**Hand-over after the visit to the pipeline and power-line operator**

Their inspection crews drive along gas pipelines and high-voltage lines, and lose days to forest and bog. They want an unarmed flying-wing camera drone and will take 60 a year.

What they need:

- **Patrol:** 10 hours at 80 km/h without landing. If its main source of power fails, it must still fly for half an hour. They also want that half hour quiet, near villages.
- **Cameras:** their four approved units, 0.7 kg together: a 60× zoom, two thermal imagers and a wide-angle camera. They must see ahead, below and to both sides, turn at 100°/s, and hold a mast abeam in a 6 m/s crosswind.
- **Launch:** from the catapult that the crews own. It pushes an 8 mm cross-pin with 3 kN. Take-off mass 35 kg at most.
- **Landing:** in a clearing 100 m across, among 15 m trees, with no runway. It should fly again the next day.
- **Safety:** loss of main power must still end in a controlled landing. Red and green position lights, as the flight rules ask.
- **Transport:** no piece over 2.5 × 1.4 m in their van. Launch sites leave room for a span of 5.5 m.
- **Weather:** −20 to +40 °C, and rain.

The price aim is €70,000 with cameras. Our maker is a light-fabrication shop. It has no curing oven, and tooling for the whole airframe may cost €25,000.

The designer's answer:

## What the patrol and the clearing ask

The pieces add up to about 38.6 kg at take-off, so I take loads at 39 kg.

- **Cruise:** 379 N of weight at an assumed lift-to-drag ratio of 15 gives 25 N of drag. At 22 m/s that is 560 W. With 65% for motor and propeller, plus 60 W of electronics, the bus must give 0.92 kW.
- **Launch:** 3,000 N / 38.6 kg = 78 m/s², or 7.9 g.
- **Flight:** 4 g in gusts, times 1.5, is 6 g.
- **Landing:** ½ × 39 × 6.3² = 774 J under a 12 m² parachute. That speed asks for a drag coefficient of 1.3; a plain canopy's 0.8 would give 8 m/s and 1.3 kJ. The supplier must prove the 6.3 m/s, or the canopy must grow.

## Where the thrust comes from

| Option | At the brief's limits | Verdict |
|---|---|---|
| Battery only | 9.2 kWh at 0.18 kWh/kg is 51 kg | too heavy |
| Engine and motor on the propeller shaft | needs a clutch; 2 kg of engine moves about 340 aft and the balance about 18, two fifths of the stability margin | loses |
| Engine drives a generator; battery and motor drive the propeller | engine stays near the wing; quiet flight needs no clutch | chosen |

A 35 cm³ two-stroke with 6 kg of petrol drives a 1.8 kW generator. The 0.8 kWh battery lies under the spar box and the tank is below it. The balance is estimated at 8 to 9% of the mean chord ahead of the neutral point at every fuel level.

## Coming down between trees

A belly landing over 15 m trees at 15:1 needs 225 m before it touches. A parachute alone fits the clearing, but stopping in 30 mm of crushed belly means 774 / 0.03 = 26 kN. So a 200 l air cushion swells from the belly. Its valves open at 10 kPa and it stops the aircraft with 3.2 kN, or 8.4 g, in 300 mm. It reaches 320 below the winglets.

A blower for 40 l/s fills it in 5 s through a duct of 43 bore. At 10 l/s it would take 20 s: the parachute would have to open some 130 m up, and a wind only 2.5 m/s off the forecast would shift the landing by 50 m, into the trees or onto someone there. The blower draws its air past the tank's end and through both keels. A gap of 4 at the tank alone would ask for 58 m/s and 2 kPa, and the blower gives 0.8.

Three bearers and two keels lead that force past the tank into the frames. A floor bearer 32 × 6 over 197 sees 1,070 × 197 / 8 / 1,024 = 26 MPa with the load spread.

Each launch hook takes 1.5 kN. The load acts 47 below a row of three screws 50 apart, so the front one holds 1,500 × 47 / 100 = 705 N against turning. That bends the hook's foot most beside its neck, where it is 22 × 6: 705 × 89 / 484 = 130 MPa, against about 205 for the steel.

## A wing that fits the van

Span is 5.0 m and area about 2.3 m². At a lift coefficient of 1 it stalls near 16 m/s, below the patrol's 22.

A joint at the pod's side would make each wing 2.68 m long with its joiner. I move the seam out to 585 from the centre. The wing is then 2.25 m long, and the pod with its stubs 1.78 × 1.17 m.

A 30 × 2 tube joins each wing, and a 10 mm pin sets its incidence. The joiner runs in a 36 × 2.1 sleeve in 7075-T6, which carries the stub's bending alone. I estimate 132 N m per g beside the pod: 6 × 132,000 / 1,792 = 442 MPa, against a yield of about 455. The lock screw therefore passes the pin, and the sleeve has no hole.

## Skins without laminating moulds

Ten milled moulds at perhaps €4,000 each would break the tooling limit. Instead, thin polycarbonate faces are formed over simple tools. Cloth is laid into them by hand and bagged, and cures without an oven. The faces stay on and count for no strength.

- **Wing:** one ply of carbon at ±45° gives 24 GPa × 0.2 = 4.8 kN/mm in shear. The 0.28 face alone would give about 0.24.
- **Pod:** glass on 3 mm foam, because the aerials are inside. It is solid glass at frames and openings.

## Turret and other axes

The turret rolls endlessly about the flight axis and tilts from 40° up to 110° down. A 6 m/s crosswind at 22 m/s turns the nose by 16°, so a mast abeam needs 106°. Both axes are direct drive, so there is no gear play in the picture.

| Axis | Needs | Has |
|---|---|---|
| Roll | 3 kg × 0.065² × 10.5 rad/s² = 0.13 N m, plus seals | 0.45 N m, 0.55 peak; bearings of 40 and 30 bore |
| Tilt | 0.05 to accelerate + 5.5 N of wind × 10 mm = 0.11 N m | 0.25 N m, 0.3 peak; two bearings of 30 bore |
| Elevon | 0.9 N m at full throw in a 42 m/s dive, so 1.03 at the servo for a few seconds; 0.28 on patrol | 0.9 N m, 3.1 peak |
| Propeller | 750 W at 5,000 rpm = 1.4 N m | 3 N m |
| Engine | 1.08 kW at 8,000 rpm = 1.3 N m | 2 N m |
| Latches | 100 N × 0.2 × 17 mm = 0.34 N m of friction | 0.6 N m |
| Throttle | to be measured | 0.6 N m |

The latch hooks' slots are concentric with the servo shafts, so the covers' pull doesn't load the gears.

## Pieces, materials and processes

| Pieces | Material | Process, and what it asks |
|---|---|---|
| Pod and wing faces, hatches | PC | formed, routed; pod sides lean 1° |
| Frames, floors, ribs, webs | plywood 4 and 6 | laser; flat, with tabs and half laps |
| Hood, cowl, inlets, elbows, winglets, servo and arm covers | PA12 | powder printing; no tools, holes for the powder |
| Elevons | PC profile | sawn, routed; constant section |
| Joiners and their sleeves, centre tube | 7075-T6 tube | sawn; joiners ground, centre tube bent |
| Turret shaft, housing, trunnions; lantern | 6061-T6 | turned |
| Fork arms | 6061-T6 | milled |
| Engine bed | 5052-H32 | laser, one bend |
| Launch hooks | stainless 304 | laser, tapped |
| Tank | HDPE | rotational moulding; rounded, with drafted grooves |

Bought: engine, generator, motors, servos, cameras, battery, avionics, parachute, cushion, bearings and propeller.

## Cables, fuel and air

The bus is 44 V. Two looms run along the pod's walls. The heavy leads stay 400 or more behind the compass, out and back side by side. A slip ring feeds the turret, and a floating connector each wing. A 6.6 V backup pack stands behind both elevons, the autopilot, the latches and the inflator. The inflator's blower takes 60 W, or 8.1 A at 7.4 V, so it has a 10 A converter of its own; the others give 5 A.

Fuel hose and looms pass the firewall in sealed slots. The engine's fan draws 35 l/s, which carries off 1.8 kW with about 45 K.

## Building it and opening it up

1. Bond frames and floors into a skeleton round the tank and hang the turret on its dampers.
2. Lower it into the lower shell and close the upper one.
3. Fit battery, avionics tray and engine through the hatches, then motor and cowl.
4. Build the stubs on the pod and the outer wings apart; slide the wings on and lock them.
5. Pack parachute and cushion; fit the propeller last.

Battery, tray and engine come out the same way. The tank stays in, with its stopper facing the front hatch.

## Check against the brief

| Target | Verdict |
|---|---|
| 10 h at 80 km/h | to be tested; 6 kg / (1.08 kW × 0.5 kg/kWh) = 11 h |
| Half an hour without engine | to be tested; 0.8 × 0.9 / 0.92 = 47 min. The engine is silent then, but the propeller's noise must be measured |
| Four cameras, 0.7 kg | met, 0.69 kg |
| View, 100°/s, mast abeam | met by layout: 120°/s, 110° of tilt |
| 8 mm pin, 3 kN | pin met, with 8.5 slots; 3 kN to be tested, with 130 MPa in each hook and its screws bearing on plywood |
| 35 kg at take-off | **missed**, about 38.6 kg |
| 100 m clearing, fly next day | to be tested, once a parachute is proven to give 6.3 m/s; the cushion fills in 200 / 40 = 5 s, in which a wind 2.5 m/s off the forecast shifts the landing by 13 m |
| Landing without main power | to be tested; the blower's 60 W / 6.2 V = 9.7 A and 2.4 A for the rest are within the backup pack's 15 A, but it must still be shown to give them at −20 °C |
| Position lights | fitted at the wing tips, red left and green right; their brightness, and a clear view of each from dead ahead to 110° outboard, are still to be worked out |
| Van 2.5 × 1.4 m, span 5.5 m | met: 2.25 m, 1.17 m, 5.0 m |
| −20 to +40 °C, rain | to be tested |
| €70,000; €25,000 tooling | not costed, nor are the shop's hours counted for 60 a year; served by formed faces, laser-cut plywood, aluminium joiners and printed fairings |

Weak spots:

- The faces weigh about 1.7 kg and carry nothing, and plywood is heavier than laminate. That is the price of cheap tooling, and most of the excess mass. Shedding 3.6 kg would take a lighter skeleton and laminating moulds beyond the tooling limit, so I ask the operator: may it take off at 39 kg, if the catapult still brings that safely above its stall, which rises from 16 to 17 m/s at +40 °C?
- The sleeves have almost no margin to yield at 6 g, and that on an estimate. The 132 N m must be worked out from the spread of lift and mass along the wing; if it grows, so must the sleeve's 2.1 wall.
- The cushion takes 5 s to fill. The parachute must be full some 35 m up, and drifts about 30 m in a 6 m/s wind while the cushion fills. The autopilot has to aim for that, and a wind 2.5 m/s off the forecast still shifts the landing by about 13 m. Before release tests must show the 5 s, on a cold backup pack too, and the height that the parachute needs to open.
- Petrol attacks polycarbonate, so the belly depends on its epoxy coat. Coated samples, with cut edges and under load, must survive a soak in petrol first.

design.py (build123d, millimetres) builds the pieces and their assembly, and ends with product, the parts list, where each made piece names the folder of its shop programs. Its other words: bodies: what moves as one, the first standing still; joins: how the copies of a body hold; joints: a tree, each at 0 in the pose drawn; stops: copies that meet at the end of a range; loops: pins that close a linkage; cables: drawn only; order: each copy with the way it comes from, and how far; show: about six seconds of the product at work; yearly: how many are made in a year; spec: the ratings, loads, sizes and flows of such a product; drives: what moves each axis; tools: tool points with their payload; balances: it walks, flies, swims or balances; tolerances: datums, sizes and fits that matter, by piece. Part 1 of 6:

FILE: design.py
"""Hybrid flying-wing observation drone. x runs along the left wing, y aft from the pod's nose face, z up from the winglet tips."""

import math
from bisect import bisect
from functools import cache
from itertools import accumulate

from build123d import *

# Pod and wing skins are sandwich: cloth, epoxy and PMI foam, laid by hand and bagged. The pod's is glass, which its aerials see through; the wings' is carbon.
# No machine here lays up in a mould, so each is laid into a thin formed PC face, which takes the place of mould and gel coat and carries no load

GLUE, BUTT = 0.15, 0.08  # a bond line, and half of a butt seam between two skins
CLEAR = {2.5: 2.9, 3: 3.4, 4: 4.5, 5: 5.5, 6: 6.6}  # clearance holes
PILOT = 2.3  # for a 2.9 tapping screw in PA12
PRESS, SLIDE = 0.016, 0.03  # a bearing is tight on its shaft, and slides into its housing, which then leaves it free at -20 C
LEAD_IN = 0.5  # chamfer of a seat
THIN, THICK = 4, 6  # plywood
TAB = 30  # width of a floor's tab

# Pod: y, half width, belly, crown, fullness above and below the parting
POD_ROWS = [(0, 130, 322, 572, 3, 2.3), (150, 143, 297, 606, 3.2, 2.9), (370, 151, 281, 636, 3.6, 3.5), (600, 153, 280, 644, 3.8, 3.8),
            (850, 151, 294, 630, 3.6, 3.8), (1080, 141, 330, 602, 3.2, 3.3), (1280, 108, 364, 568, 2.6, 2.7), (1390, 76, 389, 541, 2, 2)]
POD_END, TAIL_R = POD_ROWS[-1][:2]
MID = 465  # the shells' parting, and the thrust line
POD_WALL, POD_FACE, POD_SANDWICH = 1.5, 0.3, 3.8  # the wall where its glass is solid, its formed face, and the wall with its core of 3
LAND, BESIDE, OVER_FLOOR = 8, 3, 18  # the core stops so far from a hole, from what is bonded to the wall, and above a floor, which passes it on the way in
POD_LEAN = math.tan(math.radians(1))
FRONT_HATCH, ENGINE_HATCH = (108, 84, 376), (88, 915, 1192)  # half width, front and rear edge: they pass the avionics tray and the engine
FRONT_LAP, NUT_PLATE, LEDGE = 16, (12, 30, 5), (4, 12, 1)  # the engine hatch's ledge: in from its edge, under the shell, and thick
SEAM_STRIP = (24, 1)  # both shells lap on it
MOTOR_VENT, MOTOR_VENTS_X, MOTOR_VENT_Y = (60, 7), (28, 42, 56), 1275  # fresh air for the motor and its controller
TAIL_VENT, TAIL_VENT_D = (1260, 445), 10  # y and z of the round vent in each flank of the motor bay
VENT, VENT_PITCH, VENT_ROWS, VENT_Y = (48, 7.5), (52, 10.5), 5, 1130  # the cooling air's outlets in the engine hatch, over its duct
GILL, GILL_Y, GILLS_Z = (80, 7), 470, (494, 506, 518)  # the avionics' air leaves the left flank under the wing, out of the rain
DRAIN_D, DRAIN_Y = 5, 500  # at the belly's lowest point
LIMBER_D = 10  # half-round notches in the frames ahead of and behind the drain let rain and petrol run to it
CHUTE_HATCH, BELLY_HATCH = (90, 387, 715), (105, 550, 1125)
BELLY_SPLIT = 860  # ahead of the firewall the belly's hatch is the cushion's cover, behind it the engine's panel
BELLY_COVER = (*BELLY_HATCH[:2], BELLY_SPLIT)
PANEL_GAP, PANEL_OPENING, PANEL_RIM, PANEL_DRAIN = 1, (88, 899, 1112), (1.6, 12), (30, 906)
PANEL_SCREWS_AT = [(50, 879), (97, 970), (97, 1085)]
COVER_CORE, COVER_CORE_IN = 12, (4, 9)  # thick, and clear of the opening's sides and rear
HATCH_R, HATCH_GAP, COVER_LAP, SEAL, SEAL_FREE, SEAL_SHOW = 20, 0.6, 10, 2, 3, 1
HATCH_TAB, HATCH_SCREW_IN = (30, 28, 5), 9
INLET_Y, INLET_Z, INLET_DEPTH, INLET_WALL, INLET_RAMP, INLET_LIP = (830, 985), (402, 481), 32, 2, (5.5, 3), 14
SCREEN, SCREEN_SLOT, SCREEN_BAR, SCREEN_ROWS = 1.5, 9, 2, 7
SIDE_PORT, CHINE_PORT, PORT_D = (670, 414), (235, 320), 16  # y and z of the ignition switch and safety plug, and of the service socket and filler
BREATHER_Y, BREATHER_IN, BREATHER_OUT, HOSE_D = 440, 9, 14, 5  # the tank's vent under the belly, far from the inlets: its nipple and its soft spout
BREATHER_HOLE, FILLER_HOLE, GROMMET_LIP = 8, 19, 1  # vent and filler sit in FKM, so that no clamped or wetted metal touches the shell
VENT_VALVE, VENT_VALVE_X, VENT_VALVE_Z = (14, 30), 99, 470  # above the fuel
HOOK_X, HOOK_T, HOOK_LONG, HOOK_Z, HOOK_SCREW_Z, HOOK_SCREWS = 89, 6, 22, 268, 315, (434, 484, 534)  # each takes 1.5 kN from the catapult, whose pin passes under the belly cover
KEEL_TABS, HOOK_TOE = (415, 462), 7

# Hood: y, half width, rim, crown
HOOD_ROWS = [(0, 124, 512, 572), (-70, 122, 510, 569), (-125, 114, 511, 563), (-175, 96, 505, 549), (-213, 70, 496, 528), (-238, 41, 490, 508), (-250, 14, 487, 495)]
HOOD_WALL, HOOD_FULL, BROW_WALL, BROW_LONG = 2, 2.4, 1.5, 150
HOOD_BOSSES = [(0, 560), (-80, 535), (80, 535)]
NOSE_INLET, NOSE_INLET_AT, NOSE_INLET_LEAN = (52, 14), (42, 552), 12  # the avionics' air comes in under the hood, whose drooping tip keeps the rain off it
FAN, FAN_PITCH, FAN_AT, FAN_TILT = (50, 10), 40, (27, 536), 18  # it blows aft and down over the tray
FAN_DUCT, FAN_DUCT_WALL = [(28, 506), (72, 536), (72, 557), (20, 567)], 1.2  # half its outline, as (x, z)

# Frames and floors: front face of each frame, underside of each floor
FRONT_Y, LATCH_Y, SPAR_Y, FIRE_Y, AFT_Y, TAIL_Y = 382, 545, 728, 890, 1210, POD_END - THICK
NOSE_Z, TANK_Z, DECK_Z, ENGINE_Z, TRAY_Z = 344, 358, 470, 374, 468
FIRE_FACING = 0.5
TAB_X, LANE_X, LANE_Z, LANE = 40, 118, 508, (20, 58)  # tabs, and the cable slots along both walls
BOX_X, BOX_Z, BOX_PAST = (25, 99), (556, 610), 10  # the spar box's plates
BOX_LAP = sum(BOX_Z) / 2
# Balance: the neutral point lies at y = 745. The battery under the spar box and the tank bring the centre of gravity to 8 or 9% of the mean chord ahead of it at every fuel level
BATTERY, BATTERY_Y, BATTERY_STRAP_Y, BATTERY_SOCKET_Y, BATTERY_STOP = (150, 204, 80), 772, 704, 681, (110, 15.5, 9)
DECK_HALF, RAIL_X, RAIL_H, RAIL_TABS = 90, 79, 30, (480, 620, 810)
TANK, TANK_Y, TANK_R, TANK_WALL, TANK_STRAPS, TANK_BEAD, STOPPER_D = (224, 440, 100), 660, 22, 3, (500, 800), 3, 24
TANK_ROOM, WAIST_ROOM = 8, 4  # over the tank and in its grooves, for it swells by 3 in petrol
WAIST_X, WAIST_W, WAIST_R, WAIST_EDGE, WAIST_DRAFT = 96, 8, 3, 6, 1  # the spar frame stands in a groove in each side of the tank, and holds it at launch and under the opening parachute
FEED = (-129, 386)  # x and z of the fuel hose, on the side away from the exhaust
STRAP = (25, 1.5)
TRAY, TRAY_Y = (166, 192), 204
TRAY_POSTS = [(x, y) for x in (-74, 74) for y in (116, 292)]
CHUTE, CHUTE_Y, CUSHION, CUSHION_Y = (148, 246, 146), 539, (166, 238), 715
# Landing: 39 kg come down at 6.3 m/s at most, with 770 J. Filled, the cushion is 750 long, 500 wide and 600 deep (200 l), and reaches 320 below the winglets' tips.
# Its valves open at 10 kPa, so that it stops the aircraft with 3.2 kN in 300. Three bearers and two keels lead that into the frames, past the tank
BEARERS_Y, BEARER_H, BEARER_TENON, BEARER_LAP_Z, BAY_KEEL_X, BAY_KEEL_TAB = (640, 816), 32, (332, 348), 328, 98.5, (330, 350)
INFLATOR_LEAD = (-88, 346)  # x and z
BIN, BIN_WALL, BIN_FLOOR = (153, 252, 148), 1.2, 2
BIN_SCREWS = [(x, CHUTE_Y + y) for x in (-65, 65) for y in (-114, 114)]
BRIDLE_AT, BRIDLE_EYE, BRIDLE_SINK, BRIDLE_R, BRIDLE_FOOT = (703, 651), 10, 13, 13, 760  # y and z of the eye on each outer box plate, over the centre of gravity
# Bought boxes: size, and place on the plate that carries them
TRAY_UNITS = {"Turret controller": ((50, 50, 16), (-52, 155)), "Satellite receiver": ((44, 44, 16), (0, 155)), "Video encoder": ((52, 56, 20), (53, 158)),
              "Radio": ((50, 84, 22), (-55, 240)), "Autopilot": ((50, 80, 22), (0, 240)), "Backup cell": ((38, 70, 20), (55, 240))}
RECTIFIER, CONTROLLER, IGNITION, INFLATOR = ((76, 48, 28), (-52, 514)), ((84, 48, 26), (0, 425)), ((56, 40, 22), (-62, 528)), ((90, 46, 40), (-45, 333))
FUSES, SERVICE_FUSE, DUCT_D = ((60, 30, 20), (-76, 440)), ((44, 22, 18), (62, 590)), 46
UNIT_EDGE, UNIT_TAP, SOCKET_H = 9, 8, 4
POWER_BOARD, ENGINE_BOARD, BOARD_T, BOARD_EDGE, POST = ((160, 150), (0, 204)), ((72, 50), (52, 514)), 1.6, 4, 12
# Sockets on both boards: x, y, poles and JST series. Only leads that may be swapped without harm share a plug
POWER_SOCKETS = {"right wing": (-54, 68, 5, "VH"), "parachute latch": (-33, 68, 3, "XH"), "autopilot": (-10, 68, 12, "XH"), "belly latch": (14, 68, 4, "XH"), "inflator": (30, 68, 3, "VH"), "left wing": (54, 68, 4, "VH"),
                 "battery": (-54, -68, 2, "VH"), "turret": (-30, -68, 2, "XH"), "radio": (-16, -68, 2, "XH"), "encoder": (-2, -68, 2, "XH"), "backup": (18, -68, 6, "VH"), "fan": (36, -68, 2, "XH"), "generator": (52, -68, 6, "XH")}
ENGINE_SOCKETS = {"supply": (17.5, 18, 6, "XH"), "ignition": (0.5, 18, 3, "XH"), "engine": (-16, 18, 5, "XH"), "servo": (-21, -18, 3, "XH"), "fuel": (6, -18, 2, "XH"), "bus": (19, -18, 4, "XH")}

# Wing: u along the span, v aft, w up, from the point where the leading edges would meet
WING_AT, INCIDENCE, ANHEDRAL, SWEEP = (0, 326, 594), 2.3, 3, 16.3
SEAM, TIP, SEAM_GAP = 585, 2340, 0.8
STUB_IN, STUB_KNEE = 80, 190
TRAIL = {STUB_IN: 850, SEAM: 755, TIP: 914}  # v of the trailing edge
THICKNESS, ROOT_THICKNESS, CAMBER, REFLEX_AT = 0.11, 0.095, 0.17, 0.72
FLARE_V, FLARE = 24, 1.9  # how the stub's leading edge and underside flare into the pod
SKIN, SKIN_FACE, SKIN_PLY, ROOT_GAP = 0.6, 0.28, 0.2, 0.6  # a skin is its formed face, a bond line and a ply of carbon
CORE, CORE_FROM, CORE_TO = 4, 0.05, 0.85  # the skins' foam core, between these shares of the chord
TAPE, FILLET_LEG = (15, 0.4, 0.7), (6, 16)  # the leading edge's tape: lap on each skin, thickness and the filler under it; the root fillet above and below the wing
RIBS = [(SEAM, THICK), (865, THICK), (1200, THIN), (1526, THIN), (1945, THIN), (TIP - THICK, THICK)]  # inboard face, thickness
STUB_RIBS = [(STUB_KNEE, THICK), (385, THIN), (SEAM - SEAM_GAP - THICK, THICK)]
YOKE_T, YOKE_V = 3, (320, 566)  # the root rib's doubler
PITOT_W, PITOT_D, PITOT_OUT, PITOT_BASE = -4, 6, 120, (12, 9, 40, 70)  # in free air ahead of the left stub; its base's width, height, front and rear
RIB_HOLES, STUB_RIB_HOLES, RIB_END = (0.14, 0.44, 0.56, 0.68), (0.07, 0.22, 0.37, 0.62, 0.75), 0.93  # shares of the chord
WEB_HOLE, WEB_PITCH = 0.55, 1.7  # the spar web's holes: share of its height, and pitch in diameters
SPAR_AT, CAP = 0.3, (16, 2)
JOINER_AT, SLEEVE, JOINER = (440, 8.5), (36, 2.1), (30, 2)  # v and w; diameter and wall
PIN_AT, PIN_SLEEVE, PIN = (545, 4), (13, 1.6), (10, 1.5)
WING_PLAY, BUSH_LONG, BUSH_GLUE, PIN_REAMED = 0.05, 16, 0.1, 75  # joiner and pin are ground by this play, and run in two bushes and a reamed sleeve
SLEEVE_IN, PIN_SLEEVE_IN, JOINER_IN, PIN_IN, JOINER_OUT = 25, 12, 285, 515, 878
CENTRE, CENTRE_OUT, CENTRE_BEND = (40, 1.9), 125, 400  # the bent tube that joins both sleeves
LOCK_U, LOCK_BLOCK, LOCK_HOLE = 530, (28, 30, 10), 10  # the lock passes the incidence pin, so that the joiner and its sleeve have no hole
LOCK_SCREW, LOCK_FIT = 20, 4.1  # the screw's length, and its hole in the pin
PLUG_AT, PLUG_D = (492, 7), 14
ELEVON_U, ELEVON_LONG, ELEVON_CHORD, ELEVON_R, ELEVON_WALL, ELEVON_GAP, ELEVON_THROW = 1545, 748, 66, 7.7, 0.8, 2, 25
HINGES, HINGE_CUT, HINGE_T, WIRE, SKIN_LIP, REAR_SPAR = (20, 372, 728), 6, 3, 2, 4.6, 11
HINGE_SLOTS = (7, 4, 7)  # the middle one, by the horn, locates the elevon; the others float by 2 each way, and 55 K move them by 1.2
HORN_X, HORN_DROP, HORN_T, HORN_SLOT = 346, 21, 3, (10, 30)
SERVO_Y, SERVO_Z, WING_SERVO = -84, 2.5, (34, 36.5, 15)
SERVO_LUGS = [(-17, -30), (-17, 14.5)]
SERVO_FACE = -8
BAY_X, BAY_Y, BAY_LEDGE, BAY_SILL, BAY_COVER = (-56, 28), (-128, -54), -10.5, 3.6, 2.6
BAY_SCREWS = [(x, y) for x in (BAY_X[0] + 5, BAY_X[1] - 5) for y in (BAY_Y[0] + 7, BAY_Y[1] - 7)]
BLISTER = [(-127, 3, 2), (-120, 9, 9), (-108, 14, 17), (-92, 16, 20), (-76, 16, 20), (-60, 14, 19)]  # y, half width, depth
ROD_END, BALL_W = 21, 6
ELBOW_IN, ELBOW_R, ELBOW_TURN, ELBOW_OUT, ELBOW_WALL = 35, 60, 76, 48, 1.5
WINGLET_ROOT, WINGLET_TIP, WINGLET_LONG, WINGLET_THICKNESS, WINGLET_WALL = (761, 959), (994, 1110), 336, 0.1, 1.1
TIP_PINS, WINGLET_PINS, WINGLET_SCREW, END_WALL = (0.14, 0.44), (0.15, 0.6), 0.32, 10
WINGLET_PIN_OUT, WINGLET_INSERT = 3, (6, 8)
LIGHT_U, LIGHT_D = 2364, 10

# Turret: z runs forward from the nose face
TURRET_Z, ROLL_POSE, TILT_POSE, TILT_Z = 436, 42, 35, 115
TILT_UP, TILT_DOWN = 40, 110
RING_R, RING_Z, RING_WALL, RING_HOLE = 110, (4, 26), 2, 24
NOSE_HOLE, NOSE_SEAL = 90, (116, 6)  # the soft ring that shuts the hole behind the turret ring: across and free height
DAMPER, DAMPER_R, DAMPED_T = (15, 15, 4, 10), 72, 3  # diameter, height, thread and stud
HOUSING_R, HOUSING_Z, HOUSING_PCD, NOSE_R = 39, (-17, 14), 69, 30
BIG_BEARING, SMALL_BEARING, NUT_PITCH = (40, 52, 7), (30, 42, 7), 1.5
ROLL_MOTOR, ROLL_STACK_Z = (60, 43, 33, 10), -11  # stator outside and inside, rotor's bore, stack
TILT_MOTOR, TILT_STACK_X = (50, 35, 26, 8), 75.5
CAP_Z, CAP_HUB_R, LEAD_R, LEAD_HOLE = (-31, -21), 23.5, 26.5, 4.5
WAVE_SPRING, WAVES, WAVE_FREE = (41.5, 35.5, 0.4, 1.3), 4, 2  # outside, inside, strip and height as drawn; its waves and its free height
SHAFT_END, SHAFT_TIP_D, SHAFT_BORE, FLANGE_R, FLANGE_Z, FLANGE_PCD, SPIGOT_D = -51, 27, 20, 36, 17, 58, 30
FORK_Z, FORK_T = 22, 6
DRUM_R, DRUM_Z, DRUM_WALL, DRUM_SCREW_R = 96, (9, 42), 2, 78
ARM_X, ARM_R, ARM_FEET, ARM_POCKET, ARM_LEAD_Z, ARM_COVER = (63, 85), 30, 21, (20, 15), 36, 7
ARM_SCREWS, ARM_DOWEL = [(-21, -50), (21, -50), (-21, -24), (21, -24)], 14  # the screws beside the stator's seat keep the cover's round end on its gasket
HEAD_W, HEAD_R, SNOUT, HEAD_WALL, HEAD_EDGE = 124, 68, (96, 80), 2.5, 8
TRUNNION_R, TRUNNION_X, TRUNNION_HUB, TRUNNION_BORE = 40, (55, 81), 34, 16
OPTIC_Z, OPTIC_T, OPTIC_H, OPTIC_SCREW, OPTIC_DOWEL = -32, 8, 92, 10, 20
SHELL_SCREWS = [(y, z) for z in (10, -10) for y in (-34.5, 34.5)]  # beside the arms: the head opens in its fork
# Cameras: window's x, y and diameter, then the body's width, height and length
CAMERAS = {"Zoom camera": (27, 17, 42, 46, 48, 70), "Long thermal camera": (-24, -19, 42, 42, 42, 46), "Wide thermal camera": (-22, 26, 28, 32, 32, 50), "Wide camera": (25, -28, 20, 24, 24, 74)}
LENS_Z, PANE, HEAD_BOARD = 76, 2, (44, 18, 10)
BRIDGE_Z, BRIDGE_FEET, SLIP_SCREWS = (-56, -52), 46, 27
LOCK_NUT, NUT_SPACER_T = (45, 38, 7), 3  # DIN 981 KM6: outside, face and width
DOG, DOG_Z, DOG_PLAY, SLIP_NOSE = (3, 8), -46, 0.6, (14, 14)  # the pin in the roll shaft that drives the slip ring's forked nose
TRIM, TRIM_Y, TRIM_POSTS, TRIM_POST, TRIM_SLOT = (100, 27, 8), -5.5, [(-33, -8), (33, -8)], 21, (9, 6)  # the weight that balances the head
HUB_SEAL, HUB_GROOVE, HEAD_GASKET, ARM_GASKET = 1.5, (36.5, 1.7), (3, 2), (2, 1.35)  # an O-ring's cord and its groove; each gasket free and squeezed
HEAD_LIP, HEAD_VENT, HEAD_VENT_Z, DESICCANT, DESICCANT_AT, ARM_PLUG = 3, (12, 4), -50, (34, 16, 6), (24, 35), (40, 47)

# Propulsion
COWL = [(TAIL_R, 0), (66, 33), (53, 64), (36, 90)]
COWL_WALL, COWL_LUG, COWL_SCREW_R = 2, 5, 60
PLATE_R, PLATE_T, PLATE_BOLT_R, MOTOR_PCD, DRIVE_NUT = 68, 4, 58, 40, (5, 5, 15, 0.8)  # the nut's barrel and flange
MOTOR, PROP_Y, PROP_HUB, PROP_PCD, PROP_POSE = (76, 56), 1486, (44, 16), 26, 6
PROP_R, PROP_PITCH = 305, 300
BLADE = [(16, 22, 0.45), (50, 32, 0.24), (100, 46, 0.14), (160, 50, 0.11), (220, 42, 0.1), (270, 28, 0.1), (296, 15, 0.1), (PROP_R, 6, 0.14)]  # radius, chord, thickness share
SPINNER, SPINNER_FLANGE, SPINNER_BORE = (20, 24), 5, 8
# Generator set
CRANK_Z, ENGINE_Y, GENERATOR_Y, COUPLING_Y = 440, 1056, 935, 992
ISOLATOR, ISOLATORS = (20, 15, 6, 18), [(x, y) for x in (-58, 58) for y in (962, 1085)]
BED_Y, BED_W, BED_END, BED_T, BED_BEND, BED_UP = 932, 144, 1170, 3, 3, (84, 34)
LANTERN, LANTERN_END, GENERATOR_PILOT, LANTERN_SCREW_Y = (84, 2), 1030, 24, 1024.5  # diameter and wall of the housing that joins generator and engine
LANTERN_WINDOW, LANTERN_ROWS, LANTERN_TURN, KEY_HOLE = 25, (950, 974, 998), 13, 10
# The engine's own fan and shroud, from its crankcase's front face and its axis: the fan blows 35 l/s through the fins, and 1.8 kW warm these by 45 K
FAN_WHEEL, SCROLL, SCROLL_Y, ENGINE_SPIGOT = (76, -23.5, -5), (94, 5), (-26, -2), (64, 10)
SHROUD_X, SHROUD_END, SHROUD_Z, SHROUD_WALL, SHROUD_OUTLET = 36, 98, (41, 104), 1.5, 60
OUTLET_SEAL, OUTLET_WALL = (6, 8, 6), 1.2  # its width, free and squeezed
BED_Z = ENGINE_Z + THIN + ISOLATOR[1]
ENGINE_FEET = [(x, y) for x in (-24, 24) for y in (16, 52)]
KEYS = {8: (2, 0.8), 10: (3, 1.2)}  # DIN 6885 on each shaft: width, and height above it
THROTTLE_X, THROTTLE_Y, THROTTLE_ARM, THROTTLE_SWING = -60, 1152, 22, 75
EXHAUST, EXHAUST_X, EXHAUST_AT = (16, 1), (92, 155), (1125, 502)
EXHAUST_BEND, EXHAUST_TURN, EXHAUST_DROP, EXHAUST_END, EXHAUST_HOLE = 32, 60, 30, 20, 42  # it discharges aft and down, 55 off the skin
SHIELD_Y, SHIELD_Z, SHIELD_T, SHIELD_HOLE = (1015, 1185), (478, 545), 2, 28
EXHAUST_SCREW_X, EXHAUST_BOSS = 101.5, 14
# Latches and hinges
SERVO, SERVO_AXIS, SERVO_LEAD, SERVO_TOP = (40.4, 20, 26.7), 10.1, (2, 5), 12  # the standard servo, and the notch for its lead
SERVO_EARS = [(x, y) for x in (-34.85, 14.65) for y in (-5, 5)]
LATCH_R, LATCH_T, LATCH_Z, LATCH_SWING, KEEPER_DROP, KEEPER_Y, HORN_SCREWS = 17, 3, 17, 80, 12, 27, 6
KNUCKLE_R, KNUCKLE_Z, KNUCKLE_OUT = 4, 7, 6
BUMPER, BUMPERS_Y, LEAF_LONG = (20, 10), (884, 1030), 44

MIDDLE = [(0, 0)]
LOW = (Align.CENTER, Align.CENTER, Align.MIN)
CUT = Mode.SUBTRACT
X, Y, Z = Vector(1, 0, 0), Vector(0, 1, 0), Vector(0, 0, 1)


# ---------------------------------------------------------------- places

def at(origin, z=Z, x=None):
    return Location(Plane(origin, x_dir=x, z_dir=z))


def flip(v, side=-1):
    v = Vector(v)
    return Vector(side * v.X, v.Y, v.Z)


def spot(place, x=0, y=0, z=0):
    return (place * Pos(x, y, z)).position


def way(place, v):
    return spot(place, *v) - spot(place)


def mirrored(place):
    """The place on the right of a piece that is the mirror image of the left one."""
    return at(flip(spot(place)), flip(way(place, Z)), -flip(way(place, X)))


def flats(*places):
    """Left, then right places of a piece that is symmetric about its XY plane."""
    return [*places, *(at(flip(spot(p)), -flip(way(p, Z)), flip(way(p, X))) for p in places)]


def rounds(*places):
    """Left, then right places of a piece that is symmetric about its XZ plane."""
    return [*places, *(at(flip(spot(p)), flip(way(p, Z)), flip(way(p, X))) for p in places)]


def circle(r, count=4, start=45):
    return [(r * math.cos(a), r * math.sin(a)) for a in (math.radians(start + 360 * k / count) for k in range(count))]


def corners(size, edge=BOARD_EDGE, about=(0, 0)):
    return [(about[0] + i * (size[0] / 2 - edge), about[1] + j * (size[1] / 2 - edge)) for i in (-1, 1) for j in (-1, 1)]


def unit_holes(size, about=(0, 0)):
    """A bought box has two tapped holes in its base, on its longer side."""
    reach = max(size[:2]) / 2 - UNIT_EDGE
    return [(about[0] + k * reach, about[1]) if size[0] >= size[1] else (about[0], about[1] + k * reach) for k in (-1, 1)]


def solve(f, low, high):
    """Where f changes its sign between low and high."""
    sign = f(low) > 0
    for _ in range(36):
        middle = (low + high) / 2
        low, high = (middle, high) if (f(middle) > 0) == sign else (low, middle)
    return low


def smooth(rows, s):
    """The row at s, on smooth curves through rows that are sorted by their first size."""
    k = min(max(bisect([r[0] for r in rows], s) - 1, 0), len(rows) - 2)
    a, b, before, after = rows[k], rows[k + 1], rows[max(k - 1, 0)], rows[min(k + 2, len(rows) - 1)]
    h = b[0] - a[0]
    t = (s - a[0]) / h
    return [(1 + 2 * t) * (1 - t) ** 2 * a[i] + t * (1 - t) ** 2 * h * (b[i] - before[i]) / (b[0] - before[0]) + t * t * (3 - 2 * t) * b[i] + t * t * (t - 1) * h * (after[i] - a[i]) / (after[0] - a[0]) for i in range(1, len(a))]


# ---------------------------------------------------------------- features, used inside a builder

def rod(d, z0, z1, places=((0, 0),), mode=Mode.ADD, on=Plane.XY):
    with Locations(*[on.location * Pos(x, y, min(z0, z1)) for x, y in places]):
        Cylinder(d / 2, abs(z1 - z0), align=LOW, mode=mode)


def bore(d, z0, z1, places=((0, 0),), on=Plane.XY):
    rod(d, z0, z1, places, CUT, on)


def block(xs, ys, zs, mode=Mode.ADD):
    with Locations((sum(xs) / 2, sum(ys) / 2, sum(zs) / 2)):
        Box(abs(xs[1] - xs[0]), abs(ys[1] - ys[0]), abs(zs[1] - zs[0]), mode=mode)


def holes(d, places):
    with Locations(*places):
        Circle(d / 2, mode=CUT)


def windows(w, h, places, r=0):
    with Locations(*places):
        RectangleRounded(w, h, r, mode=CUT) if r else Rectangle(w, h, mode=CUT)


def patch(xs, ys, r=0, mode=Mode.ADD):
    with Locations((sum(xs) / 2, sum(ys) / 2)):
        size = abs(xs[1] - xs[0]), abs(ys[1] - ys[0])
        RectangleRounded(*size, r, mode=mode) if r else Rectangle(*size, mode=mode)


def lines(*points):
    return [Edge.make_line(a, b) for a, b in zip(points, points[1:])]


def turn(profile, mode=Mode.ADD):
    """Revolves a closed profile of (radius, z) about Z."""
    points = [(r, 0, z) for r, z in profile]
    revolve(Face(Wire(lines(*points, points[0]))), Axis.Z, mode=mode)


def sheet(t):
    """The sketch plane of a flat piece, which lies evenly about z = 0."""
    return Plane.XY.offset(-t / 2)


def sides(x, *rest):
    return [(-x, *rest), (x, *rest)]


ALONG_X, ALONG_Y = Plane.YZ, Plane((0, 0, 0), x_dir=X, z_dir=-Y)  # (y, z) with depth x; (x, z) with depth -y


def tube(size, long):
    with BuildPart() as part:
        rod(size[0], 0, long)
        bore(size[0] - 2 * size[1], 0, long)
    return part.part


def left_to_right(left):
    with BuildPart() as part:
        add(left.mirror(Plane.YZ))
    return part.part


# ---------------------------------------------------------------- pod

def arch(y, half, base, high, full, lean=0.0, count=16):
    """Half a superellipse across y, from +x to -x; it hangs down where high is negative."""
    angles = [k * math.pi / 400 for k in range(401)]
    rise = [math.sin(a) ** (2 / full) if 0 < k < 400 else 0 for k, a in enumerate(angles)]
    fine = [((half - lean * abs(high) * r) * math.copysign(abs(math.cos(a)) ** (2 / full), math.cos(a)) * (k != 200), base + high * r) for k, (a, r) in enumerate(zip(angles, rise))]
    run = [0, *accumulate(math.dist(a, b) for a, b in zip(fine, fine[1:]))]
    along = [(bisect(run, s) - 1, s) for s in (run[-1] * k / count for k in range(1, count))]
    points = [fine[0], *([p + (q - p) * (s - run[i]) / (run[i + 1] - run[i]) for p, q in zip(fine[i], fine[i + 1])] for i, s in along), fine[-1]]
    ends = [Vector(-lean, 0, k * math.copysign(1, high)).normalized() * (run[-1] / count) for k in (1, -1)]
    return Edge.make_spline([Vector(x, y, z) for x, z in points], ends, parameters=list(range(count + 1)), scale=False)


def band(outer, inner):
    """The closed section of a wall between two curves."""
    return Wire([outer, *lines(outer @ 1, inner @ 1), inner, *lines(inner @ 0, outer @ 0)])


def pod_size(y, side, off=0.0):
    """Half width, height from the parting and fullness of the upper (1) or lower (-1) half, off outside the skin."""
    half, belly, crown, above, below = smooth(POD_ROWS, y)
    return (half + off, crown - MID + off, above) if side > 0 else (half + off, MID - belly + off, below)


def pod_arch(y, side, off=0.0, seam=0.0):
    half, high, full = pod_size(y, side, off)
    return arch(y, half, MID + side * seam, side * (high - seam), full, POD_LEAN)


def pod_x(y, z, off=0.0):
    half, high, full = pod_size(y, 1 if z > MID else -1, off)
    r = min(abs(z - MID) / high, 1)
    return (half - POD_LEAN * high * r) * (1 - r ** full) ** (1 / full)


def pod_z(x, y, side, off=0.0):
    top = MID + side * pod_size(y, side, off)[1]
    return solve(lambda z: pod_x(y, z, off) - abs(x), MID + side * 0.01, top) if x else top


def stations(y0, y1, step=80):
    count = max(round((y1 - y0) / step), 3)
    return [y0 + (y1 - y0) * k / count for k in range(count + 1)]


@cache
def pod_wall(side, outer, inner):
    return Solid.make_loft([band(pod_arch(y, side, outer, BUTT), pod_arch(y, side, inner, BUTT)) for y in stations(GLUE, POD_END - GLUE)])


def on_crown(y, side, off=0.0):
    """The tangent plane on the crown (1) or belly (-1): Z points out and Y aft."""
    slope = (pod_z(0, y + 1, side) - pod_z(0, y - 1, side)) / 2
    return at((0, y, pod_z(0, y, side, off)), Vector(0, -slope, 1) * side, X * side)


def on_flank(y, z, off=0.0):
    """The tangent plane on the left flank."""
    return at((pod_x(y, z, off), y, z), (2, pod_x(y - 1, z) - pod_x(y + 1, z), pod_x(y, z - 1) - pod_x(y, z + 1)))


def on_shoulder(x, y, side=1):
    """The tangent plane on the upper (1) or lower (-1) shell, with Y aft."""
    normal = Vector(pod_z(x - 1, y, side) - pod_z(x + 1, y, side), pod_z(x, y - 1, side) - pod_z(x, y + 1, side), 2) * side
    return at((x, y, pod_z(x, y, side)), normal, Y.cross(normal))


def flank_strip(ys, zs, t, along):
    """A strip that lies on the inside of the left flank, lofted through the stations along."""
    across_it = lambda y, off: Edge.make_spline([Vector(pod_x(y, z, -POD_WALL - GLUE) - off, y, z) for z in stations(*zs, 6)])
    with BuildPart() as strip:
        add(Solid.make_loft([band(across_it(y, 0), across_it(y, t)) for y in along]))
        block((0, MID), ys, (0, 2 * MID), Mode.INTERSECT)
    return strip.part


def hatch_outline(hatch, grow=0.0):
    half, y0, y1 = hatch
    with BuildSketch() as outline:
        patch((-half - grow, half + grow), (y0 - grow, y1 + grow), HATCH_R + grow)
    return outline.sketch


def belly_outline(y0, y1, grow=0.0):
    """What lies between y0 and y1 of the belly's hatch."""
    with BuildSketch() as outline:
        add(hatch_outline(BELLY_HATCH, grow))
        patch((-MID, MID), (y0, y1), mode=Mode.INTERSECT)
    return outline.sketch


def panel_opening(grow=0.0):
    half, y0, y1 = PANEL_OPENING
    with BuildSketch() as outline:
        patch((-half - grow, half + grow), (y0 - grow, y1 + grow), 10 + grow)
    return outline.sketch


def gills():
    with BuildSketch(ALONG_X) as slots:
        with Locations(*[(GILL_Y, z) for z in GILLS_Z]):
            SlotOverall(*GILL)
    return slots.sketch


def nose_inlets():
    """As (x, z)."""
    with BuildSketch() as slots:
        for k in (-1, 1):
            with Locations((k * NOSE_INLET_AT[0], NOSE_INLET_AT[1])):
                SlotOverall(*NOSE_INLET, rotation=-k * NOSE_INLET_LEAN)
    return slots.sketch


def through(outline, mode=CUT):
    extrude(outline, 2 * MID, dir=Z, mode=mode)


def inlet_outline(grow=0.0):
    """The side inlet, seen along x."""
    with BuildSketch(ALONG_X) as outline:
        patch((INLET_Y[0] - grow, INLET_Y[1] + INLET_LIP + grow), (INLET_Z[0] - INLET_WALL - grow, INLET_Z[1] + INLET_WALL + grow), 4 + grow)
    return outline.sketch


WING = Pos(*WING_AT) * Rot(-INCIDENCE, 0, 0) * Rot(0, ANHEDRAL, 0)
PORTS, BREATHER_AT = rounds(on_flank(*SIDE_PORT), on_flank(*CHINE_PORT)), on_crown(BREATHER_Y, -1)
TAIL_VENTS, DRAIN_AT = rounds(on_flank(*TAIL_VENT)), on_crown(DRAIN_Y, -1)
PORT_HOLES = [PORT_D + 0.2] * 3 + [FILLER_HOLE]
PANEL_SCREWS = [on_shoulder(k * x, y, -1) * Rot(0, 0, 90 * (x < PANEL_OPENING[0])) for x, y in PANEL_SCREWS_AT for k in (-1, 1)]
FRONT_SCREWS = [on_shoulder(x, y) for x, y in corners((2 * FRONT_HATCH[0], 170), FRONT_LAP / 2, (0, sum(FRONT_HATCH[1:]) / 2))]
FRONT_SCREWS += [on_crown(y, 1) * Rot(0, 0, 90) for y in (FRONT_HATCH[1] + FRONT_LAP / 2, FRONT_HATCH[2] - FRONT_LAP / 2)]
AIR_DATA_HOLE = (10, 486, 588)  # diameter, y and z, for the probe's hoses


def wall_passages():
    """Diameter, y and z of the holes in the upper shell's flanks, for both sleeves and the wing lead."""
    out = []
    for d, (v, w) in ((SLEEVE[0] + 3, JOINER_AT), (PIN_SLEEVE[0] + 3, PIN_AT), (12, PLUG_AT)):
        p = spot(WING, 140, v, w)
        out.append((d, p.Y, p.Z))
    return out


def eye_slots():  # filled with sealant round the bridle's eyes
    with BuildSketch() as slots:
        for x, _ in sides(BOX_X[1], 0):
            patch((x - THICK / 2 - 1, x + THICK / 2 + 1), (BRIDLE_AT[0] - BRIDLE_R - 3, BRIDLE_FOOT - 6), 3.5)
    return slots.sketch


def upper_wall(layer):
    with BuildPart() as shell:
        add(layer)
        for opening in (hatch_outline(FRONT_HATCH, -FRONT_LAP), hatch_outline(ENGINE_HATCH, HATCH_GAP), hatch_outline(CHUTE_HATCH, -COVER_LAP), eye_slots()):
            through(opening)
        extrude(inlet_outline(GLUE).moved(Pos(-200, 0, 0)), 400, dir=X, mode=CUT)
        for d, y, z in wall_passages():
            bore(d, -200, 200, [(y, z)], ALONG_X)
        bore(AIR_DATA_HOLE[0], 0, 200, [AIR_DATA_HOLE[1:]], ALONG_X)
        bore(EXHAUST_HOLE, 0, 200, [EXHAUST_AT], ALONG_X)
        extrude(gills(), 200, dir=X, mode=CUT)
        for screw in FRONT_SCREWS:
            bore(CLEAR[4], -5, 2, on=Plane(screw))
    return shell.part


def make_upper_shell():
    return upper_wall(pod_wall(1, 0, -POD_FACE))


def heat_shield():
    """It lines the flank beside the silencer, and closes the wide hole round the tail pipe."""
    with BuildPart() as mat:
        add(flank_strip(SHIELD_Y, SHIELD_Z, SHIELD_T, stations(SHIELD_Y[0] - 5, SHIELD_Y[1] + 5, 40)))
        bore(SHIELD_HOLE, 0, 200, [EXHAUST_AT], ALONG_X)
    return mat.part


SEAM_Z = MID - SEAM_STRIP[0] / 2, MID + SEAM_STRIP[0] / 2
SEAM_RUNS = (THICK + 1, INLET_Y[0] - 2), (INLET_Y[1] + INLET_LIP + 2, TAIL_Y - 1)


@cache
def seam_strip(run):
    return flank_strip(SEAM_RUNS[run], SEAM_Z, SEAM_STRIP[1], stations(GLUE, POD_END - GLUE))


def motor_vents():
    with BuildSketch() as slots:
        with Locations(*[p for x in MOTOR_VENTS_X for p in sides(x, MOTOR_VENT_Y)]):
            SlotOverall(*MOTOR_VENT, rotation=90)
    return slots.sketch


def hook_slots():
    with BuildSketch() as slots:
        with Locations(*sides(HOOK_X, LATCH_Y - HOOK_LONG / 2)):
            RectangleRounded(HOOK_T + 3, HOOK_LONG + 4, 3.5)
    return slots.sketch


def lower_holes():
    return [*zip(PORTS, PORT_HOLES), *((vent, TAIL_VENT_D) for vent in TAIL_VENTS), (BREATHER_AT, BREATHER_HOLE), (DRAIN_AT, DRAIN_D), *((screw, CLEAR[4]) for screw in PANEL_SCREWS)]


def lower_wall(layer):
    """It is closed under the firewall."""
    with BuildPart() as shell:
        add(layer)
        for opening in (hatch_outline(BELLY_COVER, -COVER_LAP), panel_opening(), hook_slots(), motor_vents()):
            through(opening)
        extrude(inlet_outline(GLUE).moved(Pos(-200, 0, 0)), 400, dir=X, mode=CUT)
        for place, d in lower_holes():
            bore(d, -8, 4, on=Plane(place))
    return shell.part


def make_lower_shell():
    """Two-pack epoxy seals its outside and all cut edges against petrol, and the sandwich covers its inside."""
    return lower_wall(pod_wall(-1, 0, -POD_FACE))


def shared_lands():
    """Seen along x: the wall is solid glass under frames, floors and seam strips, and round the inlets."""
    with BuildSketch(ALONG_X) as lands:
        patch((-BESIDE, POD_END + BESIDE), (SEAM_Z[0] - BESIDE, SEAM_Z[1] + BESIDE))
        for y, t in ((0, THICK), (FRONT_Y, THIN), (SPAR_Y, THICK), (FIRE_Y, THICK + FIRE_FACING), (AFT_Y, THIN), (TAIL_Y, THICK)):
            patch((y - BESIDE, y + t + BESIDE), (0, 2 * MID))
        patch((LATCH_Y - BESIDE, LATCH_Y + THIN + BESIDE), (0, TANK_Z))
        for ys, z in (((0, FRONT_Y), NOSE_Z), ((FRONT_Y, FIRE_Y), TANK_Z), ((FIRE_Y, AFT_Y), ENGINE_Z)):
            patch(ys, (z - BESIDE, z + OVER_FLOOR))
        patch((INLET_Y[0] - LAND, INLET_Y[1] + INLET_LIP + LAND), (ENGINE_Z, INLET_Z[1] + INLET_WALL + LAND))
    return lands.sketch


def sandwich(side, cut_openings, lands):
    """A ply of glass on each side of the core, and seven plies on the lands, so that no nut bears on foam and no edge lays it open."""
    section = lambda y: Wire([inside := pod_arch(y, side, -POD_WALL), *lines(inside @ 1, inside @ 0)])
    with BuildPart() as wall:
        add(cut_openings(pod_wall(side, -POD_FACE - GLUE, -POD_SANDWICH)))
        with BuildPart(mode=CUT):
            add(Solid.make_loft([section(y) for y in stations(0, POD_END)]))
            add(lands, mode=Mode.INTERSECT)
    return wall.part


def upper_sandwich():
    with BuildPart() as lands:
        extrude(shared_lands(), 200, both=True)
        with BuildSketch():
            for half, ys in ((FRONT_HATCH[0] + BESIDE, (FRONT_HATCH[1] - BESIDE, FRONT_Y)), (CHUTE_HATCH[0], (FRONT_Y, SPAR_Y)), (ENGINE_HATCH[0] + LEDGE[1] + BESIDE, (FIRE_Y, AFT_Y))):
                patch((-half, half), ys)
        extrude(amount=2 * MID)
        for k in (-1, 1):  # where the bridle's eye and the wing's sleeves pass
            block((k * (BOX_X[1] - THICK - LAND), k * 200), (BRIDLE_AT[0] - BRIDLE_R - BESIDE - LAND, BOX_Y[1] + BESIDE), (BOX_Z[0] - LAND, 2 * MID))
        rod(AIR_DATA_HOLE[0] + 2 * LAND, 0, 200, [AIR_DATA_HOLE[1:]], on=ALONG_X)
        block((0, 200), (GILL_Y - GILL[0] / 2 - LAND, GILL_Y + GILL[0] / 2 + LAND), (MID, GILLS_Z[-1] + GILL[1] / 2 + LAND))
        block((0, 200), (SHIELD_Y[0] - BESIDE, SHIELD_Y[1] + BESIDE), (MID, SHIELD_Z[1] + BESIDE))
    return sandwich(1, upper_wall, lands.part)


def lower_sandwich():
    half, vents = BELLY_HATCH[0], motor_vents().bounding_box()
    with BuildPart() as lands:
        extrude(shared_lands(), 200, both=True)
        with BuildSketch():
            patch((-half, half), (LATCH_Y, BELLY_HATCH[2]))
            for k in (-1, 1):
                patch((k * (HOOK_X - HOOK_T / 2 - LAND), k * half), (FRONT_Y, LATCH_Y))
            patch((vents.min.X - LAND, vents.max.X + LAND), (vents.min.Y - LAND, vents.max.Y + LAND))
            patch((-BREATHER_HOLE / 2 - LAND, BREATHER_HOLE / 2 + LAND), (0, LATCH_Y))  # a gutter to the drain
        extrude(amount=2 * MID)
        for place in PORTS + TAIL_VENTS:
            rod(FILLER_HOLE + 2 * LAND, -12, 4, on=Plane(place))
    return sandwich(-1, lower_wall, lands.part)


def hatch_screws(hatch):
    return [on_crown(y, 1) for y in (hatch[1] + HATCH_SCREW_IN, hatch[2] - HATCH_SCREW_IN)]


def hatch_tilt(hatch):
    """The turn about X that levels a hatch's crown."""
    return round(math.degrees(math.atan2(pod_z(0, hatch[1], 1) - pod_z(0, hatch[2], 1), hatch[2] - hatch[1])), 1)


def hatch_plane(hatch, y):
    return Pos(0, y, pod_z(0, y, 1)) * Rot(-hatch_tilt(hatch), 0, 0)

def square_outline(hatch):
    """A screwed hatch's edges follow its outline, and stand square to its crown."""
    place = hatch_plane(hatch, (hatch[1] + hatch[2]) / 2)
    seen = lambda p: tuple(spot(place.inverse(), p.X, p.Y, pod_z(p.X, p.Y, 1, -POD_WALL / 2)))[:2]
    edges = [Edge.make_spline([Vector(seen(p)) for p in edge.positions([k / 6 for k in range(7)])]) for edge in hatch_outline(hatch).edges()]
    return Face(Wire(edges)).moved(place)


def vents():
    with BuildSketch() as slots:
        with GridLocations(*VENT_PITCH, 2, VENT_ROWS):
            SlotOverall(*VENT)
    return slots.sketch.moved(hatch_plane(ENGINE_HATCH, VENT_Y))


def screwed_hatch(hatch, under, screws, openings=None):
    """Its underside lies so far outside the pod's skin."""
    with BuildPart() as part:
        add(pod_wall(1, under + POD_WALL, under))
        extrude(square_outline(hatch), 60, both=True, mode=Mode.INTERSECT)
        if openings:
            extrude(openings, 30, both=True, mode=CUT)
        for screw in screws:
            bore(CLEAR[4], -5, 6, on=Plane(screw))
    return part.part


def engine_ledge():
    """Glass tape, laid wet round the opening against the waxed hatch, which then lies flush on it"""
    inside, under, t = LEDGE
    with BuildPart() as ledge:
        add(pod_wall(1, -POD_WALL - BUTT, -POD_WALL - BUTT - t))
        through(hatch_outline(ENGINE_HATCH, under), Mode.INTERSECT)
        through(hatch_outline(ENGINE_HATCH, -inside))
    return ledge.part


def make_engine_hatch():
    return screwed_hatch(ENGINE_HATCH, -POD_WALL, hatch_screws(ENGINE_HATCH), vents())


def make_hatch_tab():
    w, long, t = HATCH_TAB
    with BuildPart() as tab:
        with BuildSketch(sheet(t)):
            patch((-w / 2, w / 2), (-7, long - 7), 4)
            holes(4, [(0, 0)])  # tapped M4
        extrude(amount=t)
    return tab.part


def make_nut_plate():
    with BuildPart() as plate:
        with BuildSketch(sheet(NUT_PLATE[2])):
            RectangleRounded(*NUT_PLATE[:2], 3)
            holes(4, [(0, 0)])  # tapped M4
        extrude(amount=NUT_PLATE[2])
    return plate.part


def bonded_under(place, wall, points, t, side=1):
    """The place of a flat plate under a curved wall, with a bond line at the nearest of its points."""
    above = lambda p: side * (p.Z - pod_z(p.X, p.Y, side, -wall))
    depth = solve(lambda z: max(above(spot(place, x, y, -z)) for x, y in points), 0, 8)
    return place * Pos(0, 0, -depth - (BUTT if side > 0 else BUTT / 2) - t / 2)


def tab_at(place):
    w, long, t = HATCH_TAB
    return bonded_under(place, POD_WALL + BUTT + LEDGE[2], [(w / 2, y) for y in (HATCH_SCREW_IN - LEDGE[0], HATCH_SCREW_IN + LEDGE[1])], t)


def nut_plate_at(place, side=1):
    return bonded_under(place, POD_WALL, corners(NUT_PLATE, 0), NUT_PLATE[2], side)


def lapped_cover(outline, side):
    with BuildPart() as cover:
        add(pod_wall(side, SEAL + POD_WALL, SEAL))
        through(outline, Mode.INTERSECT)
    return cover.part


def cover_core(hatch, side, latch_y):
    """With it a cover is a sandwich that bows by 0.3 under its seal's 100 N, and by 0.05 more in flight"""
    (half, _, end), (beside, behind), keeper = hatch, COVER_CORE_IN, latch_y + THIN + KEEPER_Y
    with BuildPart() as panel:
        add(pod_wall(side, SEAL - BUTT, SEAL - BUTT - COVER_CORE))
        with BuildSketch():
            patch((COVER_LAP + beside - half, half - COVER_LAP - beside), (keeper - 3, end - COVER_LAP - behind), 8)
            patch((-15, 15), (keeper - 10, keeper + 15.5), mode=CUT)  # the keeper is potted in
        extrude(amount=2 * MID, mode=Mode.INTERSECT)
    return panel.part


def cover_seal(side, outline, opening, screws=()):
    with BuildPart() as seal:
        add(pod_wall(side, SEAL_FREE, 0.02))
        through(outline, Mode.INTERSECT)
        through(opening)
        for screw in screws:
            bore(CLEAR[4], -2, 6, on=Plane(screw))
    return seal.part


def top_seal(hatch, lap=COVER_LAP, screws=()):
    return cover_seal(1, hatch_outline(hatch, SEAL_SHOW), hatch_outline(hatch, 1 - lap), screws)


def belly_seal():
    return cover_seal(-1, belly_outline(0, BELLY_SPLIT + 0.4, SEAL_SHOW), hatch_outline(BELLY_COVER, 1 - COVER_LAP))


def panel_outline(gap, grow=0.0):
    """It has a notch for the cover's hinge."""
    with BuildSketch() as outline:
        add(belly_outline(BELLY_SPLIT + gap, POD_END, grow))
        patch((-21, 21), (BELLY_SPLIT - 10, BELLY_SPLIT + KNUCKLE_OUT + 25), 3, CUT)
    return outline.sketch


def panel_seal():
    return cover_seal(-1, panel_outline(0.6, SEAL_SHOW), panel_opening(0.5), PANEL_SCREWS)


def make_front_hatch():
    return screwed_hatch(FRONT_HATCH, SEAL, FRONT_SCREWS)


def make_parachute_hatch():
    return lapped_cover(hatch_outline(CHUTE_HATCH), 1)


def make_belly_cover():
    return lapped_cover(belly_outline(0, BELLY_SPLIT), -1)


def make_engine_panel():
    """A tray that petrol and oil don't harm: its rim stands in the opening, and it drains at its lowest point, behind the firewall."""
    rim, high = PANEL_RIM
    drain = Plane(on_shoulder(*PANEL_DRAIN, -1))
    with BuildPart() as panel:
        add(pod_wall(-1, SEAL + POD_WALL, SEAL - high))
        through(panel_outline(PANEL_GAP), Mode.INTERSECT)
        with BuildPart(mode=CUT):
            add(pod_wall(-1, SEAL, SEAL - high - 1))
            through(belly_outline(BELLY_SPLIT - 5, POD_END, 5), Mode.INTERSECT)
            through(panel_opening(-0.8) - panel_opening(-0.8 - rim))
        rod(DRAIN_D + 3, SEAL + 0.5, SEAL + POD_WALL + 3, on=drain)  # a lip that the drops leave
        bore(DRAIN_D, 0, 10, on=drain)
        for screw in PANEL_SCREWS:
            bore(CLEAR[4], 0, 6, on=Plane(screw))
    return panel.part


def inlet_floor(y):
    """x of the inlet's ramp."""
    z = sum(INLET_Z) / 2
    start, end = pod_x(INLET_Y[0], z) - 1, pod_x(INLET_Y[1], z) - INLET_DEPTH
    return start + (end - start) * min((y - INLET_Y[0]) / (INLET_Y[1] - INLET_Y[0]), 1)


def inlet_inward(y, inward=INLET_RAMP):
    return inward[0] + (inward[1] - inward[0]) * min((y - INLET_Y[0]) / (INLET_Y[1] - INLET_Y[0]), 1)


def inlet_ramp(inward, z0, z1, y0, y1):
    """inward: how far it lies inside the ramp, at its start and at its end."""
    points = [*((inlet_floor(y) - inlet_inward(y, inward), y, z0) for y in (y0, INLET_Y[1], y1)), (200, y1, z0), (200, y0, z0)]
    return Solid.extrude(Face(Wire(lines(*points, points[0]))), Z * (z1 - z0))


@cache
def pod_body(off):
    return Solid.make_loft([Wire([pod_arch(y, 1, off), pod_arch(y, -1, off)]) for y in stations(INLET_Y[0] - 20, INLET_Y[1] + 40, 50)])


@cache
def make_left_inlet():
    end = INLET_Y[1] + INLET_LIP
    with BuildPart() as duct:
        extrude(inlet_outline(), 200, dir=X)
        add(inlet_ramp(INLET_RAMP, INLET_Z[0] - 9, INLET_Z[1] + 9, INLET_Y[0] - 5, end + 5), mode=Mode.INTERSECT)
        add(pod_body(0), mode=Mode.INTERSECT)
        with BuildPart(mode=CUT):
            add(inlet_ramp((0, 0), *INLET_Z, INLET_Y[0] + 4, end + 5))
            block((SCREEN_X[1], 210), (INLET_Y[1], end + 9), (INLET_Z[0] - 1, INLET_Z[1] + 1), CUT)  # the lip stays
    return duct.part


def make_right_inlet():
    return left_to_right(make_left_inlet())


SCREEN_X = inlet_floor(INLET_Y[1]), pod_x(INLET_Y[1] + INLET_LIP, INLET_Z[0]) - INLET_WALL
SCREEN_AT = at((sum(SCREEN_X) / 2, INLET_Y[1] + 3, sum(INLET_Z) / 2), -Y, X)


def make_inlet_screen():
    w, h = SCREEN_X[1] - SCREEN_X[0] - 2 * GLUE, INLET_Z[1] - INLET_Z[0] - 2 * GLUE
    with BuildPart() as screen:
        with BuildSketch(sheet(SCREEN)):
            Rectangle(w, h)
            with GridLocations(0, SCREEN_SLOT + SCREEN_BAR, 1, SCREEN_ROWS):
                RectangleRounded(w - 2 * SCREEN_BAR, SCREEN_SLOT, 1.5, mode=CUT)
        extrude(amount=SCREEN)
    return screen.part


def hood_arch(s, off):
    """The hood's section, from the nose face (s = 0) to the tip (1); sections crowd towards the tip."""
    rows = [(math.asin(r[0] / (HOOD_ROWS[-1][0] - 2)), *r[1:]) for r in HOOD_ROWS]
    angle = s * rows[-1][0]
    half, rim, crown = smooth(rows, angle)
    return arch((HOOD_ROWS[-1][0] - 2) * math.sin(angle), half + off, rim, crown - rim + off, HOOD_FULL, count=12)


def make_hood():
    outer = -BROW_WALL - GLUE
    with BuildPart() as hood:
        add(Solid.make_loft([band(hood_arch(s, outer), hood_arch(s, outer - HOOD_WALL * (1 + 0.8 * s * s))) for s in (k / 16 for k in range(17))]))
        edge = hood_arch(0, outer - HOOD_WALL / 2)
        with BuildPart():  # the rear wall and its bosses
            extrude(Face(Wire([edge, *lines(edge @ 1, edge @ 0)])), 3, dir=-Y)
            bore(2 * RING_R + 8, -1, 5, [(0, TURRET_Z)], ALONG_Y)
            extrude(nose_inlets().moved(ALONG_Y.location), 5, both=True, mode=CUT)
        rod(9, 0, 11, HOOD_BOSSES, on=ALONG_Y)
        bore(PILOT, 0, 9, HOOD_BOSSES, ALONG_Y)
    return hood.part


def make_brow():
    end = solve(lambda s: (hood_arch(s, 0) @ 0).Y + BROW_LONG, 0, 1)
    with BuildPart() as brow:
        add(Solid.make_loft([band(hood_arch(end * k / 7, 0), hood_arch(end * k / 7, -BROW_WALL)) for k in range(8)]))
    return brow.part


FAN_SEAT = at((0, *FAN_AT), (0, math.cos(math.radians(FAN_TILT)), -math.sin(math.radians(FAN_TILT))), X)
FAN_SCREWS = corners((FAN_PITCH, FAN_PITCH), 0)


def make_fan_duct():
    def room(inward):
        with BuildPart(mode=Mode.PRIVATE) as body:
            with BuildSketch(ALONG_Y.offset(inward - THICK)):
                Polygon(*FAN_DUCT, *[(-x, z) for x, z in FAN_DUCT[::-1]], align=None)
                offset(amount=-inward, kind=Kind.INTERSECTION)
            extrude(amount=-2 * FAN_AT[0])
            split(bisect_by=Plane(FAN_SEAT).offset(-2 * inward), keep=Keep.BOTTOM)
        return body.part
    seat = Plane(FAN_SEAT)
    with BuildPart() as duct:
        add(room(0))
        add(room(FAN_DUCT_WALL), mode=CUT)
        rod(6.5, -8, 0, FAN_SCREWS, on=seat)
        bore(FAN[0] - 2, -2 * FAN_DUCT_WALL - 0.5, 1, on=seat)
        bore(PILOT, -8, 0, FAN_SCREWS, seat)
    return duct.part


def make_launch_hook():
    """As (y, z). Its long foot is screwed to the side of a keel."""
    r = HOOK_LONG / 2
    with BuildPart() as hook:
        with BuildSketch(sheet(HOOK_T)) as outline:
            patch((LATCH_Y - HOOK_LONG, LATCH_Y), (HOOK_Z, HOOK_SCREW_Z + r))
            foot = [(HOOK_SCREWS[0], HOOK_TOE), (LATCH_Y - HOOK_LONG, r)]
            Polygon(*[(y, HOOK_SCREW_Z + k * half) for k in (-1, 1) for y, half in foot[::-k]], align=None)
            fillet(outline.vertices().sort_by_distance((LATCH_Y - HOOK_LONG, HOOK_SCREW_Z - r, 0))[0], 8)
            for place, radius in (((LATCH_Y - r, HOOK_Z), r), ((HOOK_SCREWS[0], HOOK_SCREW_Z), HOOK_TOE)):
                with Locations(place):
                    Circle(radius)
            with Locations((LATCH_Y, HOOK_Z)):
                SlotOverall(HOOK_LONG, 8.5, mode=CUT)  # for the catapult's 8 mm pin
            holes(5, [(y, HOOK_SCREW_Z) for y in HOOK_SCREWS])  # tapped M5
        extrude(amount=HOOK_T)
    return hook.part


def make_tail_cowl():
    with BuildPart() as cowl:
        outer, inner = (Edge.make_spline([Vector(r - off, 0, z) for r, z in COWL]) for off in (0, COWL_WALL))
        revolve(Face(band(outer, inner)), Axis.Z)
        for x, _ in sides(COWL_SCREW_R, 0):  # lugs
            block((x - math.copysign(5, x), math.copysign(TAIL_R - 3.5, x)), (-6, 6), (PLATE_T, PLATE_T + COWL_LUG))
        bore(CLEAR[3], 0, 10, sides(COWL_SCREW_R, 0))
        bore(7.5, PLATE_T + COWL_LUG, 80, sides(COWL_SCREW_R, 0))
    return cowl.part


# ---------------------------------------------------------------- frames and floors

def frame_at(y, t):
    return at((0, y + t / 2, 0), -Y, X)


def frame_outline(y, t, gap=GLUE):
    """What fits inside the shells from y to y + t, as (x, z)."""
    edges = []
    for side in (1, -1):
        half, high, full = map(min, *(pod_size(v, side, -POD_WALL - gap) for v in (y, y + t)))
        edges.append(arch(0, half, MID, side * high, full, POD_LEAN))
    return Face(Wire(edges)).rotate(Axis.X, -90)


def tab_slots(*undersides):
    windows(TAB + 0.2, THIN + 0.3, [p for z in undersides for p in sides(TAB_X, z + THIN / 2)])


def seam_notches(y, t):
    x = min(pod_x(v, z, -POD_WALL - GLUE) for v in (y, y + t) for z in SEAM_Z) - SEAM_STRIP[1] - BUTT
    windows(20, SEAM_STRIP[0] + 0.4, sides(x + 10, MID))


def limber_hole(y):
    holes(LIMBER_D, [(0, pod_z(0, y, -1, -POD_WALL))])


def lanes():
    windows(*LANE, sides(LANE_X, LANE_Z), 9)


def box_slots():
    windows(THICK + 0.2, 200, [p for x in BOX_X for p in sides(x, BOX_LAP + 100)])


def keeper_at(y, side):
    return on_crown(y + THIN + KEEPER_Y, side, SEAL) * Pos(0, 0, -GLUE)


def latch_at(y, side):
    """On the servo's axis, at the frame's rear face: Z points aft and Y to the cover."""
    pin = spot(keeper_at(y, side), 0, LATCH_Z + LATCH_T / 2 - KEEPER_Y, -KEEPER_DROP)
    return at((0, y + THIN, pin.Z - side * LATCH_R), Y, -X * side)


LATCHES = [latch_at(FRONT_Y, 1), latch_at(LATCH_Y, -1)]


def servo_window(origin, k):
    """For a standard servo whose X axis points along k times the sketch's."""
    place = lambda x, y=0: (origin[0] + k * x, origin[1] + y)
    windows(SERVO[0] + 0.5, SERVO[1] + 0.5, [place(SERVO_AXIS - SERVO[0] / 2)])
    windows(2 * SERVO_LEAD[0], SERVO_LEAD[1], [place(SERVO_AXIS + 0.25)])
    holes(CLEAR[3], [place(*ear) for ear in SERVO_EARS])


def latch_window(latch):
    servo_window((0, spot(latch).Z), round(way(latch, X).X))


def keel_slots():
    windows(THICK + 0.2, BAY_KEEL_TAB[1] - BAY_KEEL_TAB[0] + 0.2, sides(BAY_KEEL_X, sum(BAY_KEEL_TAB) / 2))
